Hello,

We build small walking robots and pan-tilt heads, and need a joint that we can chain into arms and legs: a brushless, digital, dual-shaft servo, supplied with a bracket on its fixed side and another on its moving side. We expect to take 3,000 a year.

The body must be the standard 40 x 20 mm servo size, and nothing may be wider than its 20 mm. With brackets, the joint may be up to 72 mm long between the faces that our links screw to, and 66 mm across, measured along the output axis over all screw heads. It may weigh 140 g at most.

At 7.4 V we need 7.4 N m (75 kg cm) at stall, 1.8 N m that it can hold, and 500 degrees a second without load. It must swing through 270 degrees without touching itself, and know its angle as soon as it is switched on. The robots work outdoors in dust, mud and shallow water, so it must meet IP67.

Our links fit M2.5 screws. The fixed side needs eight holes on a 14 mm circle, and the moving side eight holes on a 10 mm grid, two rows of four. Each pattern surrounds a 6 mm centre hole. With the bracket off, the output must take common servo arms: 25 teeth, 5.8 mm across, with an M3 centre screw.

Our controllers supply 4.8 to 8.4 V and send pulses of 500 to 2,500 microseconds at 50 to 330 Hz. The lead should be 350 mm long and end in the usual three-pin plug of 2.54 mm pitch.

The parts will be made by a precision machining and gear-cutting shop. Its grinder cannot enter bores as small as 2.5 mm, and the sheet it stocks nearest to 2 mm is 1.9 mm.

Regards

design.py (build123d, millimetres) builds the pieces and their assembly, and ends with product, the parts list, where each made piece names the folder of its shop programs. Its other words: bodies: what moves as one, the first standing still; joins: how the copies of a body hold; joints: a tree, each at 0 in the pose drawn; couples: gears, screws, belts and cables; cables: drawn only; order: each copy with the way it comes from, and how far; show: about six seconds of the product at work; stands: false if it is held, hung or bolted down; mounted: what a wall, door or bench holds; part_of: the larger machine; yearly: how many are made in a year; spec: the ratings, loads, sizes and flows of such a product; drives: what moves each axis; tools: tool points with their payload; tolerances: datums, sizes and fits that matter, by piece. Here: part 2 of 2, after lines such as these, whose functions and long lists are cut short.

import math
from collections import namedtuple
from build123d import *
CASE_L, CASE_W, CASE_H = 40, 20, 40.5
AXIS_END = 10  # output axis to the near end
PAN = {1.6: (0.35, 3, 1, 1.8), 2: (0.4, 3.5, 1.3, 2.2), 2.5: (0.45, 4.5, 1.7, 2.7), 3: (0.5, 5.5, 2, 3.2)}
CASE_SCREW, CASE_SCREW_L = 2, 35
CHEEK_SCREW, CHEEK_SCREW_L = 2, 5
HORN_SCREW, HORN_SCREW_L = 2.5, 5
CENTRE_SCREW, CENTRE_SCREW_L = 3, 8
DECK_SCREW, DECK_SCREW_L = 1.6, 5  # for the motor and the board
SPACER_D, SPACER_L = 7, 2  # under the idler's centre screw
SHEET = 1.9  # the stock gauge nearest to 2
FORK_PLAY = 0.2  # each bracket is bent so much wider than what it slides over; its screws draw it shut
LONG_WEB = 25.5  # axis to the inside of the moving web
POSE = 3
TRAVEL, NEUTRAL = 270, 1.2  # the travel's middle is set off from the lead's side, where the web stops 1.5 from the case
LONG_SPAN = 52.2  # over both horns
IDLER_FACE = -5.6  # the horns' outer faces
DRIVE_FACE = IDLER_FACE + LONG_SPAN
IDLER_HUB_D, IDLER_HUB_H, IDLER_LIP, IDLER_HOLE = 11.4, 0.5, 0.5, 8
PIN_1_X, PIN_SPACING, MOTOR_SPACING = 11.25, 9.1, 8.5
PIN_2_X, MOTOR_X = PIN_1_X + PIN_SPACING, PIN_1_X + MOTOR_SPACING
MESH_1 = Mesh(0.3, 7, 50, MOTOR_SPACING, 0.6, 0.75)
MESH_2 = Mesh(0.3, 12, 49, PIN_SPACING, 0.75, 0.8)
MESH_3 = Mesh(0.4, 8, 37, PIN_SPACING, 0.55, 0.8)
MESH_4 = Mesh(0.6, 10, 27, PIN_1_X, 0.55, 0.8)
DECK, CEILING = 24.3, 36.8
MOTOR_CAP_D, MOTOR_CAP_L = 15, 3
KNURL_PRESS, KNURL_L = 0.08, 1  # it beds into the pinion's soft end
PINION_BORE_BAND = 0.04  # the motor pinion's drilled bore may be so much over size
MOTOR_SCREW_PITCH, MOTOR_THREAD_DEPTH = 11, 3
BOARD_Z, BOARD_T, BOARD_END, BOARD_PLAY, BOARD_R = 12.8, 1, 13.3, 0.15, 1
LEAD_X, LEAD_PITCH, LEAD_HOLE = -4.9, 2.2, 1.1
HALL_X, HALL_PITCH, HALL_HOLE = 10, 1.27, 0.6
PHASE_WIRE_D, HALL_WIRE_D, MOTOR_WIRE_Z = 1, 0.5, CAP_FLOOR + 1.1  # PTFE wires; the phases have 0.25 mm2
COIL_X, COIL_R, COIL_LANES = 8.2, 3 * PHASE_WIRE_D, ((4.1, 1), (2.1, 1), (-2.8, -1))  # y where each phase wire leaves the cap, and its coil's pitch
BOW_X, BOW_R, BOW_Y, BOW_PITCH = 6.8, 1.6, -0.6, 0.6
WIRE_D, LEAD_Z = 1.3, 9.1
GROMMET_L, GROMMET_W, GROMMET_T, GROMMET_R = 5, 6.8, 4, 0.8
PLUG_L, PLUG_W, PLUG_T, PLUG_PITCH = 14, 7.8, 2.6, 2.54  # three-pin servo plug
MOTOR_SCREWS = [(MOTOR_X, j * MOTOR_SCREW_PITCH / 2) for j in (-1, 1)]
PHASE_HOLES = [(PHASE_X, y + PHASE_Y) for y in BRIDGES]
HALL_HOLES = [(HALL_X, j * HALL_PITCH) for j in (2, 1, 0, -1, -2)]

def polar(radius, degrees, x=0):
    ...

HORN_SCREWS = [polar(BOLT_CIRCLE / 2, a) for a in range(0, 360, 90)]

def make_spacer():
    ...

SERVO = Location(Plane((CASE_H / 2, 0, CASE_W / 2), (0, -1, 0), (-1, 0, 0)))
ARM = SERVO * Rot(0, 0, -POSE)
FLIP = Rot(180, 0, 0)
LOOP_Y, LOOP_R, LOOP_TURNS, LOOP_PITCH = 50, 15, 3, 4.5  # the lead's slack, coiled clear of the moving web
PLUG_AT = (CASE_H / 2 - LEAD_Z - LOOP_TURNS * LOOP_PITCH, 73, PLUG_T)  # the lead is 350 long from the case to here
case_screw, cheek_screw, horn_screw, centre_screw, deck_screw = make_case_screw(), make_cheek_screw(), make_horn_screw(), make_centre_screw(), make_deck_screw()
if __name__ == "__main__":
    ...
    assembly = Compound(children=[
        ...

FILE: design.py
        *[ARM * Pos(x, y, IDLER_FACE - FORK_PLAY - SHEET) * FLIP * horn_screw for x, y in HORN_SCREWS],  # Horn screw
        *[ARM * Pos(x, y, DRIVE_FACE + SHEET) * horn_screw for x, y in HORN_SCREWS],  # Horn screw
        ARM * Pos(0, 0, DRIVE_FACE) * centre_screw,  # Centre screw-1
        SERVO * Pos(0, 0, IDLER_FACE + IDLER_LIP - SPACER_L) * FLIP * centre_screw,  # Centre screw-2
        SERVO * Pos(0, 0, IDLER_FACE + IDLER_LIP) * FLIP * make_spacer(),  # Spacer-1
    ])


def at(x, y, z, frame=SERVO):
    """A point of the servo's frame, in the product's."""
    return [round(v, 3) for v in (frame * Pos(x, y, z)).position]


def copies(name, first, last):
    return [f"{name}-{k}" for k in range(first, last + 1)]


def made(name, material, finish):
    return {"folder": name, "material": material, "finish": finish}


def thread(size, x, y, z0, z1, male=False):
    return {"male": male, "d": size, "pitch": PAN[size][0], "from": [x, y, z0], "to": [x, y, z1]}


def screw(size, length):
    return {"bought": f"pan head screw M{size}x{length}, cross recess, JIS B 1111, with thread-locking patch", "material": "steel", "finish": "nickel", "threads": [thread(size, 0, 0, 0, -length, True)]}


def shaft(name, x):
    return {"name": name, "type": "hinge", "on": "case", "moves": name, "at": at(x, 0, DECK), "axis": [1, 0, 0]}


def put(names, way, travel):
    return {"put": [names] if isinstance(names, str) else names, "from": way, "travel": travel}


FRONT, REAR = [-1, 0, 0], [1, 0, 0]  # out of the gear cover, out of the rear cover
TO_MOTOR, TO_LEAD, UPWARD = [0, -1, 0], [0, 1, 0], [0, 0, 1]


def lead_core(j, colour):
    """One core of the flat lead: from the board through the grommet, with a quarter twist down to the floor, under the moving web, and through a coil of slack to the plug."""
    y, floor, nose, bend = j * WIRE_D, WIRE_D / 2, AXIS_END + GROMMET_L, BOARD_Z - LEAD_Z
    x = CASE_H / 2 - LEAD_Z - y
    inside = [(at(LEAD_X, j * LEAD_PITCH, BOARD_Z), REAR), (at(LEAD_X - bend, y, LEAD_Z), TO_LEAD), (at(-nose, y, LEAD_Z), TO_LEAD)]
    under = [([x + 1, nose + 5, 5.5], [0, 0.15, -1]), ([x + 0.5, LONG_WEB + 0.5, floor], TO_LEAD)]
    turns = [polar(LOOP_R, 45 * k - 90, LOOP_Y) for k in range(8 * LOOP_TURNS + 1)]
    loop = [([x - LOOP_PITCH * k / 8, v, floor + LOOP_R + w], [0, *polar(1, 45 * k)]) for k, (v, w) in enumerate(turns)]
    end = [([PLUG_AT[0] - j * PLUG_PITCH, PLUG_AT[1] + depth, PLUG_T / 2], TO_LEAD) for depth in (0, 3)]
    return {"d": WIRE_D, "finish": colour, "through": [["case", point, way] for point, way in inside + under + loop + end]}


def cap_wall(y):
    return at(MOTOR_X - math.sqrt((MOTOR_CAP_D / 2) ** 2 - y**2), y, MOTOR_WIRE_Z), TO_LEAD


def motor_wire(diameter, colour, points):
    return {"d": diameter, "finish": f"{colour} plastic", "through": [["case", point, way] for point, way in points]}


def phase_wire(colour, hole, lane, pitch):
    """From the motor's cap through one coil of slack to the board: 35 long, so that it is soldered beside the case."""
    turns = [polar(COIL_R, -90 - 90 * k, COIL_X) for k in range(6)]
    coil = [(at(x, lane + pitch * k / 4, MOTOR_WIRE_Z + COIL_R + z), (TO_LEAD, FRONT, TO_MOTOR, REAR)[k % 4]) for k, (x, z) in enumerate(turns)]
    return motor_wire(PHASE_WIRE_D, colour, [cap_wall(lane), *coil, (at(*hole, BOARD_Z), FRONT)])


def hall_wire(colour, hole, j):
    """From the motor's cap through a bow of slack to the board: 20 long."""
    y = BOW_Y + j * BOW_PITCH
    bow = [(BOW_X, 0, TO_LEAD), (BOW_X - BOW_R, 1, FRONT), (BOW_X, 2, TO_MOTOR), (HALL_X - BOW_R, 2, TO_MOTOR), (HALL_X, 3, FRONT)]
    return motor_wire(HALL_WIRE_D, colour, [cap_wall(y), *[(at(x, y, MOTOR_WIRE_Z + k * BOW_R), way) for x, k, way in bow], (at(*hole, BOARD_Z), FRONT)])


ALUMINIUM, SHEET_ALUMINIUM, BUSH_STEEL, GEAR_STEEL = "aluminium 6061-T6", "aluminium 5052-H32", "alloy steel 42CrMo4", "case-hardening steel 16MnCr5"
BRONZE = "phosphor bronze"
SILVER = "anodised aluminium"
MOTOR = "brushless motor 17 x 20 with Hall sensors and knurled shaft, 7.4 V 25 W, 30500 rpm, 8 mN m rated, 33 mN m peak"
BEARING = "ball bearing 686, open, greased, 6 x 13 x 3.5"
IDLER_BEARING = "ball bearing SMR106-2RS, stainless, sealed, 6 x 10 x 3"  # it lies outside the seals

product = {
    "name": "Brushless dual-shaft servo joint, 75 kg cm",
    "yearly": 3000,
    "pieces": {
        "Middle case": made("middle_case", ALUMINIUM, "black anodised"),
        "Gear cover": made("gear_cover", ALUMINIUM, SILVER),
        "Rear cover": made("rear_cover", ALUMINIUM, SILVER),
        "Short bracket": made("short_bracket", SHEET_ALUMINIUM, SILVER),
        "Long bracket": made("long_bracket", SHEET_ALUMINIUM, SILVER),
        "Drive horn": made("drive_horn", ALUMINIUM, SILVER),
        "Idler horn": made("idler_horn", ALUMINIUM, SILVER),
        "Output gear": made("output_gear", GEAR_STEEL, "nickel"),
        "Fourth pinion": made("fourth_pinion", GEAR_STEEL, "steel"),
        "Third wheel": made("third_wheel", GEAR_STEEL, "steel"),
        "Third pinion": made("third_pinion", GEAR_STEEL, "steel"),
        "Second wheel": made("second_wheel", GEAR_STEEL, "steel"),
        "Second pinion": made("second_pinion", GEAR_STEEL, "steel"),
        "First wheel": made("first_wheel", GEAR_STEEL, "steel"),
        "Motor pinion": made("motor_pinion", GEAR_STEEL, "steel"),
        "Pin bush": made("pin_bush", BRONZE, "bronze"),
        "Deck bush": made("deck_bush", BUSH_STEEL, "steel"),
        "Cover bush": made("cover_bush", BUSH_STEEL, "steel"),
        "Magnet holder": made("magnet_holder", ALUMINIUM, "aluminium"),
        "Grommet": made("grommet", "rubber NBR", "black rubber"),
        "Control board": made("control_board", "FR4", "green"),
        "Motor stator": {"bought": MOTOR, "material": "steel", "finish": "nickel", "grams": 17, "threads": [thread(DECK_SCREW, 0, y, 0, -MOTOR_THREAD_DEPTH) for _, y in MOTOR_SCREWS]},
        "Motor rotor": {"bought": MOTOR, "material": "steel", "finish": "steel", "grams": 4.2},
        "Magnet": {"bought": "magnet NdFeB 4 x 2, N35SH, magnetised across its diameter", "material": "NdFeB", "finish": "nickel", "grams": 0.19},
        "Angle sensor": {"bought": "magnetic angle sensor MT6701QT, 14 bit, QFN 3 x 3", "material": "epoxy and copper", "finish": "black plastic", "grams": 0.02},
        "Bearing inner ring": {"bought": BEARING, "material": "bearing steel", "finish": "steel", "grams": 0.45},
        "Bearing outer ring": {"bought": BEARING, "material": "bearing steel", "finish": "steel", "grams": 1.45},
        "Idler inner ring": {"bought": IDLER_BEARING, "material": "stainless steel", "finish": "steel", "grams": 0.25},
        "Idler outer ring": {"bought": IDLER_BEARING, "material": "stainless steel", "finish": "steel", "grams": 0.5},
        "Central pin": {"bought": "needle roller 2.5 x 17.8, steel, DIN 5402", "material": "hardened steel, 60 HRC", "finish": "ground steel", "grams": 0.68},
        "Shaft seal": {"bought": "O-ring 6 x 1, NBR", "material": "rubber NBR", "finish": "black rubber"},
        "Case seal": {"bought": "O-ring 31 x 0.6, silicone", "material": "silicone", "finish": "black rubber"},
        "High MOSFET": {"bought": "P-channel MOSFET SiS443DN, 40 V 35 A", "material": "epoxy and copper", "finish": "black plastic", "grams": 0.03},
        "Low MOSFET": {"bought": "N-channel MOSFET SiS454DN, 20 V 35 A", "material": "epoxy and copper", "finish": "black plastic", "grams": 0.03},
        "Thermal pad": {"bought": "thermal pad 12.6 x 7.9 x 1, self-adhesive, 6 W/m K", "material": "silicone", "finish": "light blue rubber", "grams": 0.3},
        "Plug": {"bought": "three-pin servo plug, 2.54 pitch, with crimped sockets", "material": "PA6 and brass", "finish": "black plastic", "grams": 0.5},
        "Deck screw": screw(DECK_SCREW, DECK_SCREW_L),
        "Case screw": screw(CASE_SCREW, CASE_SCREW_L),
        "Cheek screw": screw(CHEEK_SCREW, CHEEK_SCREW_L),
        "Horn screw": screw(HORN_SCREW, HORN_SCREW_L),
        "Centre screw": screw(CENTRE_SCREW, CENTRE_SCREW_L),
        "Spacer": {"bought": "spacer for M3, 7 x 3.2 x 2, stainless", "material": "stainless steel", "finish": "steel", "grams": 0.48},
    },
    "bodies": {
        "case": ["Middle case-1"],
        "arm": ["Long bracket-1", "Drive horn-1", "Idler horn-1", "Output gear-1", "Magnet holder-1", "Magnet-1", "Centre screw-1", "Idler outer ring-1",
                *copies("Bearing inner ring", 1, 2), *copies("Horn screw", 1, 8)],
        "third gear": ["Third wheel-1", "Fourth pinion-1"],
        "second gear": ["Second wheel-1", "Third pinion-1"],
        "first gear": ["First wheel-1", "Second pinion-1"],
        "rotor": ["Motor rotor-1", "Motor pinion-1"],
    },
    "joins": [
        ["Fourth pinion-1", "Third wheel-1", "press"], ["Third pinion-1", "Second wheel-1", "press"], ["Second pinion-1", "First wheel-1", "press"], ["Motor pinion-1", "Motor rotor-1", "press"],
        *[[name, "Middle case-1", "press"] for name in ("Deck bush-1", "Pin bush-1", "Bearing outer ring-1")],
        *[[name, "Gear cover-1", "press"] for name in ("Cover bush-1", "Pin bush-2", "Bearing outer ring-2")],
        ["Idler outer ring-1", "Idler horn-1", "press"],
        *[[name, "Control board-1", "solder"] for name in ("Angle sensor-1", *copies("High MOSFET", 1, 3), *copies("Low MOSFET", 1, 3))],
        ["Magnet-1", "Magnet holder-1", "glue"], ["Magnet holder-1", "Output gear-1", "glue"], ["Thermal pad-1", "Rear cover-1", "glue"],
    ],
    "joints": [
        {**shaft("J1", 0), "moves": "arm", "range": [NEUTRAL - POSE - TRAVEL / 2, NEUTRAL - POSE + TRAVEL / 2]},
        shaft("third gear", PIN_1_X), shaft("second gear", PIN_2_X), shaft("first gear", PIN_1_X), shaft("rotor", MOTOR_X),
    ],
    "couples": [  # teeth, pins and bearings run in 0.6 g of synthetic EP grease with MoS2, NLGI 1, which isn't drawn
        {"follows": "third gear", "drive": "J1", "ratio": -MESH_4.wheel / MESH_4.pinion, "between": ["Fourth pinion-1", "Output gear-1"]},
        {"follows": "second gear", "drive": "third gear", "ratio": -MESH_3.wheel / MESH_3.pinion, "between": ["Third pinion-1", "Third wheel-1"]},
        {"follows": "first gear", "drive": "second gear", "ratio": -MESH_2.wheel / MESH_2.pinion, "between": ["Second pinion-1", "Second wheel-1"]},
        {"follows": "rotor", "drive": "first gear", "ratio": -MESH_1.wheel / MESH_1.pinion, "between": ["Motor pinion-1", "First wheel-1"]},
    ],
    # The motor gives 2.3 mN m an ampere. Greased, the train passes 0.76 of it: 27 mN m (12 A) give 7.4 N m at stall, and 6.5 mN m (2.8 A) the rated torque, which is an estimate.
    # At the final test the current limit is trimmed to that stall torque; the motor's 33 mN m cover a train that passes only 0.62. 30500 rpm / 364 gives 500 degrees a second.
    # At stall the last mesh carries 915 N: 1200 MPa at the roots and 2800 MPa on the flanks, which is what case-hardened teeth bear at rest; at the rated torque 290 and 1400.
    "drives": [{"joint": "J1", "by": ["Motor stator-1", "Motor rotor-1"], "rated": 1.8, "peak": 7.4, "speed": 500, "brake": False}],
    "tools": [{"on": "Long bracket-1", "at": at(-LONG_WEB - SHEET, 0, IDLER_FACE + LONG_SPAN / 2, ARM), "payload_kg": 6.5}],
    # Supply: 4.8 to 8.4 V from the host on the lead's red and brown cores to J1 on the board: 3 A at most while it works, and 8 A for 0.6 s at stall.
    # Logic: 4 V, 30 mA, from regulator U2, for the controller U1, the angle sensor U3, the current amplifier U4 and the Hall sensors; the product rests at 5 mA
    # Command: a pulse of 500 to 2500 microseconds on the orange core, to U1.
    # Motor: three half bridges Q1 to Q6 (35 A), through J2 and three phase wires. Hall sensors: five wires to J3.
    # Protection: U1 reads the winding's current at shunt R8 through U4, as 0.15 V an ampere, and ends each pulse at the limit of 12 to 14 A, whatever the motor's speed.
    # It reads the supply (R10, R11), and under 7.4 V lowers that limit, to 0.84 of it at 6 V and 0.71 at 4.8 V, so that a stall takes no more from a lower supply.
    # After 0.6 s of blocking it falls back to 3 A. It also reads the bridge's heat (thermistor R13).
    # Angle: U3 lies under the magnet and gives U1 a voltage. There is no brake; the host's stop cuts the supply, and the host fuses it.
    # The lead is loose: on the lower half of the travel the moving web pushes it along, and stops 1.5 from the case, which the lead, 1.3 thick, passes.
    "cables": [
        *[lead_core(j, colour) for j, colour in ((1, "#6b3a1e plastic"), (0, "#d8200f plastic"), (-1, "#f59a14 plastic"))],
        *[phase_wire(colour, hole, *lane) for colour, hole, lane in zip(("blue", "yellow", "green"), PHASE_HOLES, COIL_LANES)],
        *[hall_wire(colour, hole, j) for colour, hole, j in zip(("black", "white", "grey", "blue", "red"), HALL_HOLES, (2, 1, 0, -1, -2))],
    ],
    "order": [
        {"put": ["Middle case-1"]},
        put(["Deck bush-1", "Pin bush-1"], FRONT, 12),
        put(["Bearing outer ring-1", "Bearing inner ring-1"], FRONT, 12),
        {"group": "motor", "steps": [{"put": ["Motor stator-1", "Motor rotor-1"]}, put("Motor pinion-1", FRONT, 5)]},
        put("@motor", REAR, 20),
        put(copies("Deck screw", 1, 2), FRONT, 15),
        {"group": "first gear", "steps": [{"put": ["First wheel-1"]}, put("Second pinion-1", FRONT, 4)]},
        {"put": ["@first gear"], "path": [[0, 1.8, 0], [-10, 0, 0]]},  # each gear is greased in its bore and on its teeth as it goes in
        put("Central pin-1", FRONT, 12),
        {"group": "second gear", "steps": [{"put": ["Second wheel-1"]}, put("Third pinion-1", FRONT, 6)]},
        put("@second gear", FRONT, 15),
        {"group": "output", "steps": [{"put": ["Output gear-1"]}, put("Magnet holder-1", REAR, 5), put("Magnet-1", REAR, 4)]},
        put("@output", FRONT, 25),
        {"group": "third gear", "steps": [{"put": ["Third wheel-1"]}, put("Fourth pinion-1", REAR, 5)]},
        put("@third gear", FRONT, 18),
        put("Case seal-1", FRONT, 20),
        {"group": "gear cover", "steps": [{"put": ["Gear cover-1"]}, put("Shaft seal-1", REAR, 16), put(["Bearing outer ring-2", "Bearing inner ring-2"], REAR, 16), put(["Cover bush-1", "Pin bush-2"], REAR, 16)]},
        put("@gear cover", FRONT, 20),
        {"group": "board", "steps": [{"put": ["Control board-1"]}, put(copies("High MOSFET", 1, 3) + copies("Low MOSFET", 1, 3), REAR, 4), put("Angle sensor-1", FRONT, 4)]},
        put("@board", REAR, 15),  # the motor's wires and the lead are soldered to it first, while it lies beside the case
        put(copies("Deck screw", 3, 4), REAR, 20),
        put("Case seal-2", REAR, 12),
        put("Grommet-1", REAR, 8),  # grommet and plug are on the lead
        put("Plug-1", TO_LEAD, 10),
        {"group": "rear cover", "steps": [{"put": ["Rear cover-1"]}, put("Thermal pad-1", FRONT, 5)]},
        put("@rear cover", REAR, 15),
        put(copies("Case screw", 1, 4), FRONT, 45),
        put("Short bracket-1", TO_MOTOR, 25),
        put(copies("Cheek screw", 1, 4), REAR, 12),
        put(copies("Cheek screw", 5, 8), FRONT, 12),
        put("Drive horn-1", FRONT, 8),
        {"group": "idler", "steps": [{"put": ["Idler horn-1"]}, put(["Idler outer ring-1", "Idler inner ring-1"], FRONT, 5)]},
        put("@idler", REAR, 8),
        put("Long bracket-1", UPWARD, 25),
        put("Spacer-1", REAR, 5),
        put("Centre screw-1", FRONT, 10),
        put("Centre screw-2", REAR, 10),
        put(copies("Horn screw", 1, 4), REAR, 8),
        put(copies("Horn screw", 5, 8), FRONT, 8),
    ],
    "show": [{"move": {"J1": 45}, "seconds": 0.8}, {"move": {"J1": 90 - POSE}, "seconds": 0.8}, {"move": {"J1": NEUTRAL - POSE + TRAVEL / 2}, "seconds": 0.8},
             {"move": {"J1": -POSE}, "seconds": 1.6}, {"move": {"J1": 90 - POSE}, "seconds": 1}, {"move": {"J1": 0}, "seconds": 1}],
    "tolerances": {"Motor pinion": {"features": [{"at": [0, 0, KNURL_L / 2], "size": [0, PINION_BORE_BAND]}]}},
    "stands": False,
    "mounted": ["Short bracket-1"],
    "part_of": "robot arm",
    "spec": {"grams": 121, "volts": 7.4, "ip": 67, "loads": [{"joint": "J1", "newton_metres": 7.4}]},
}
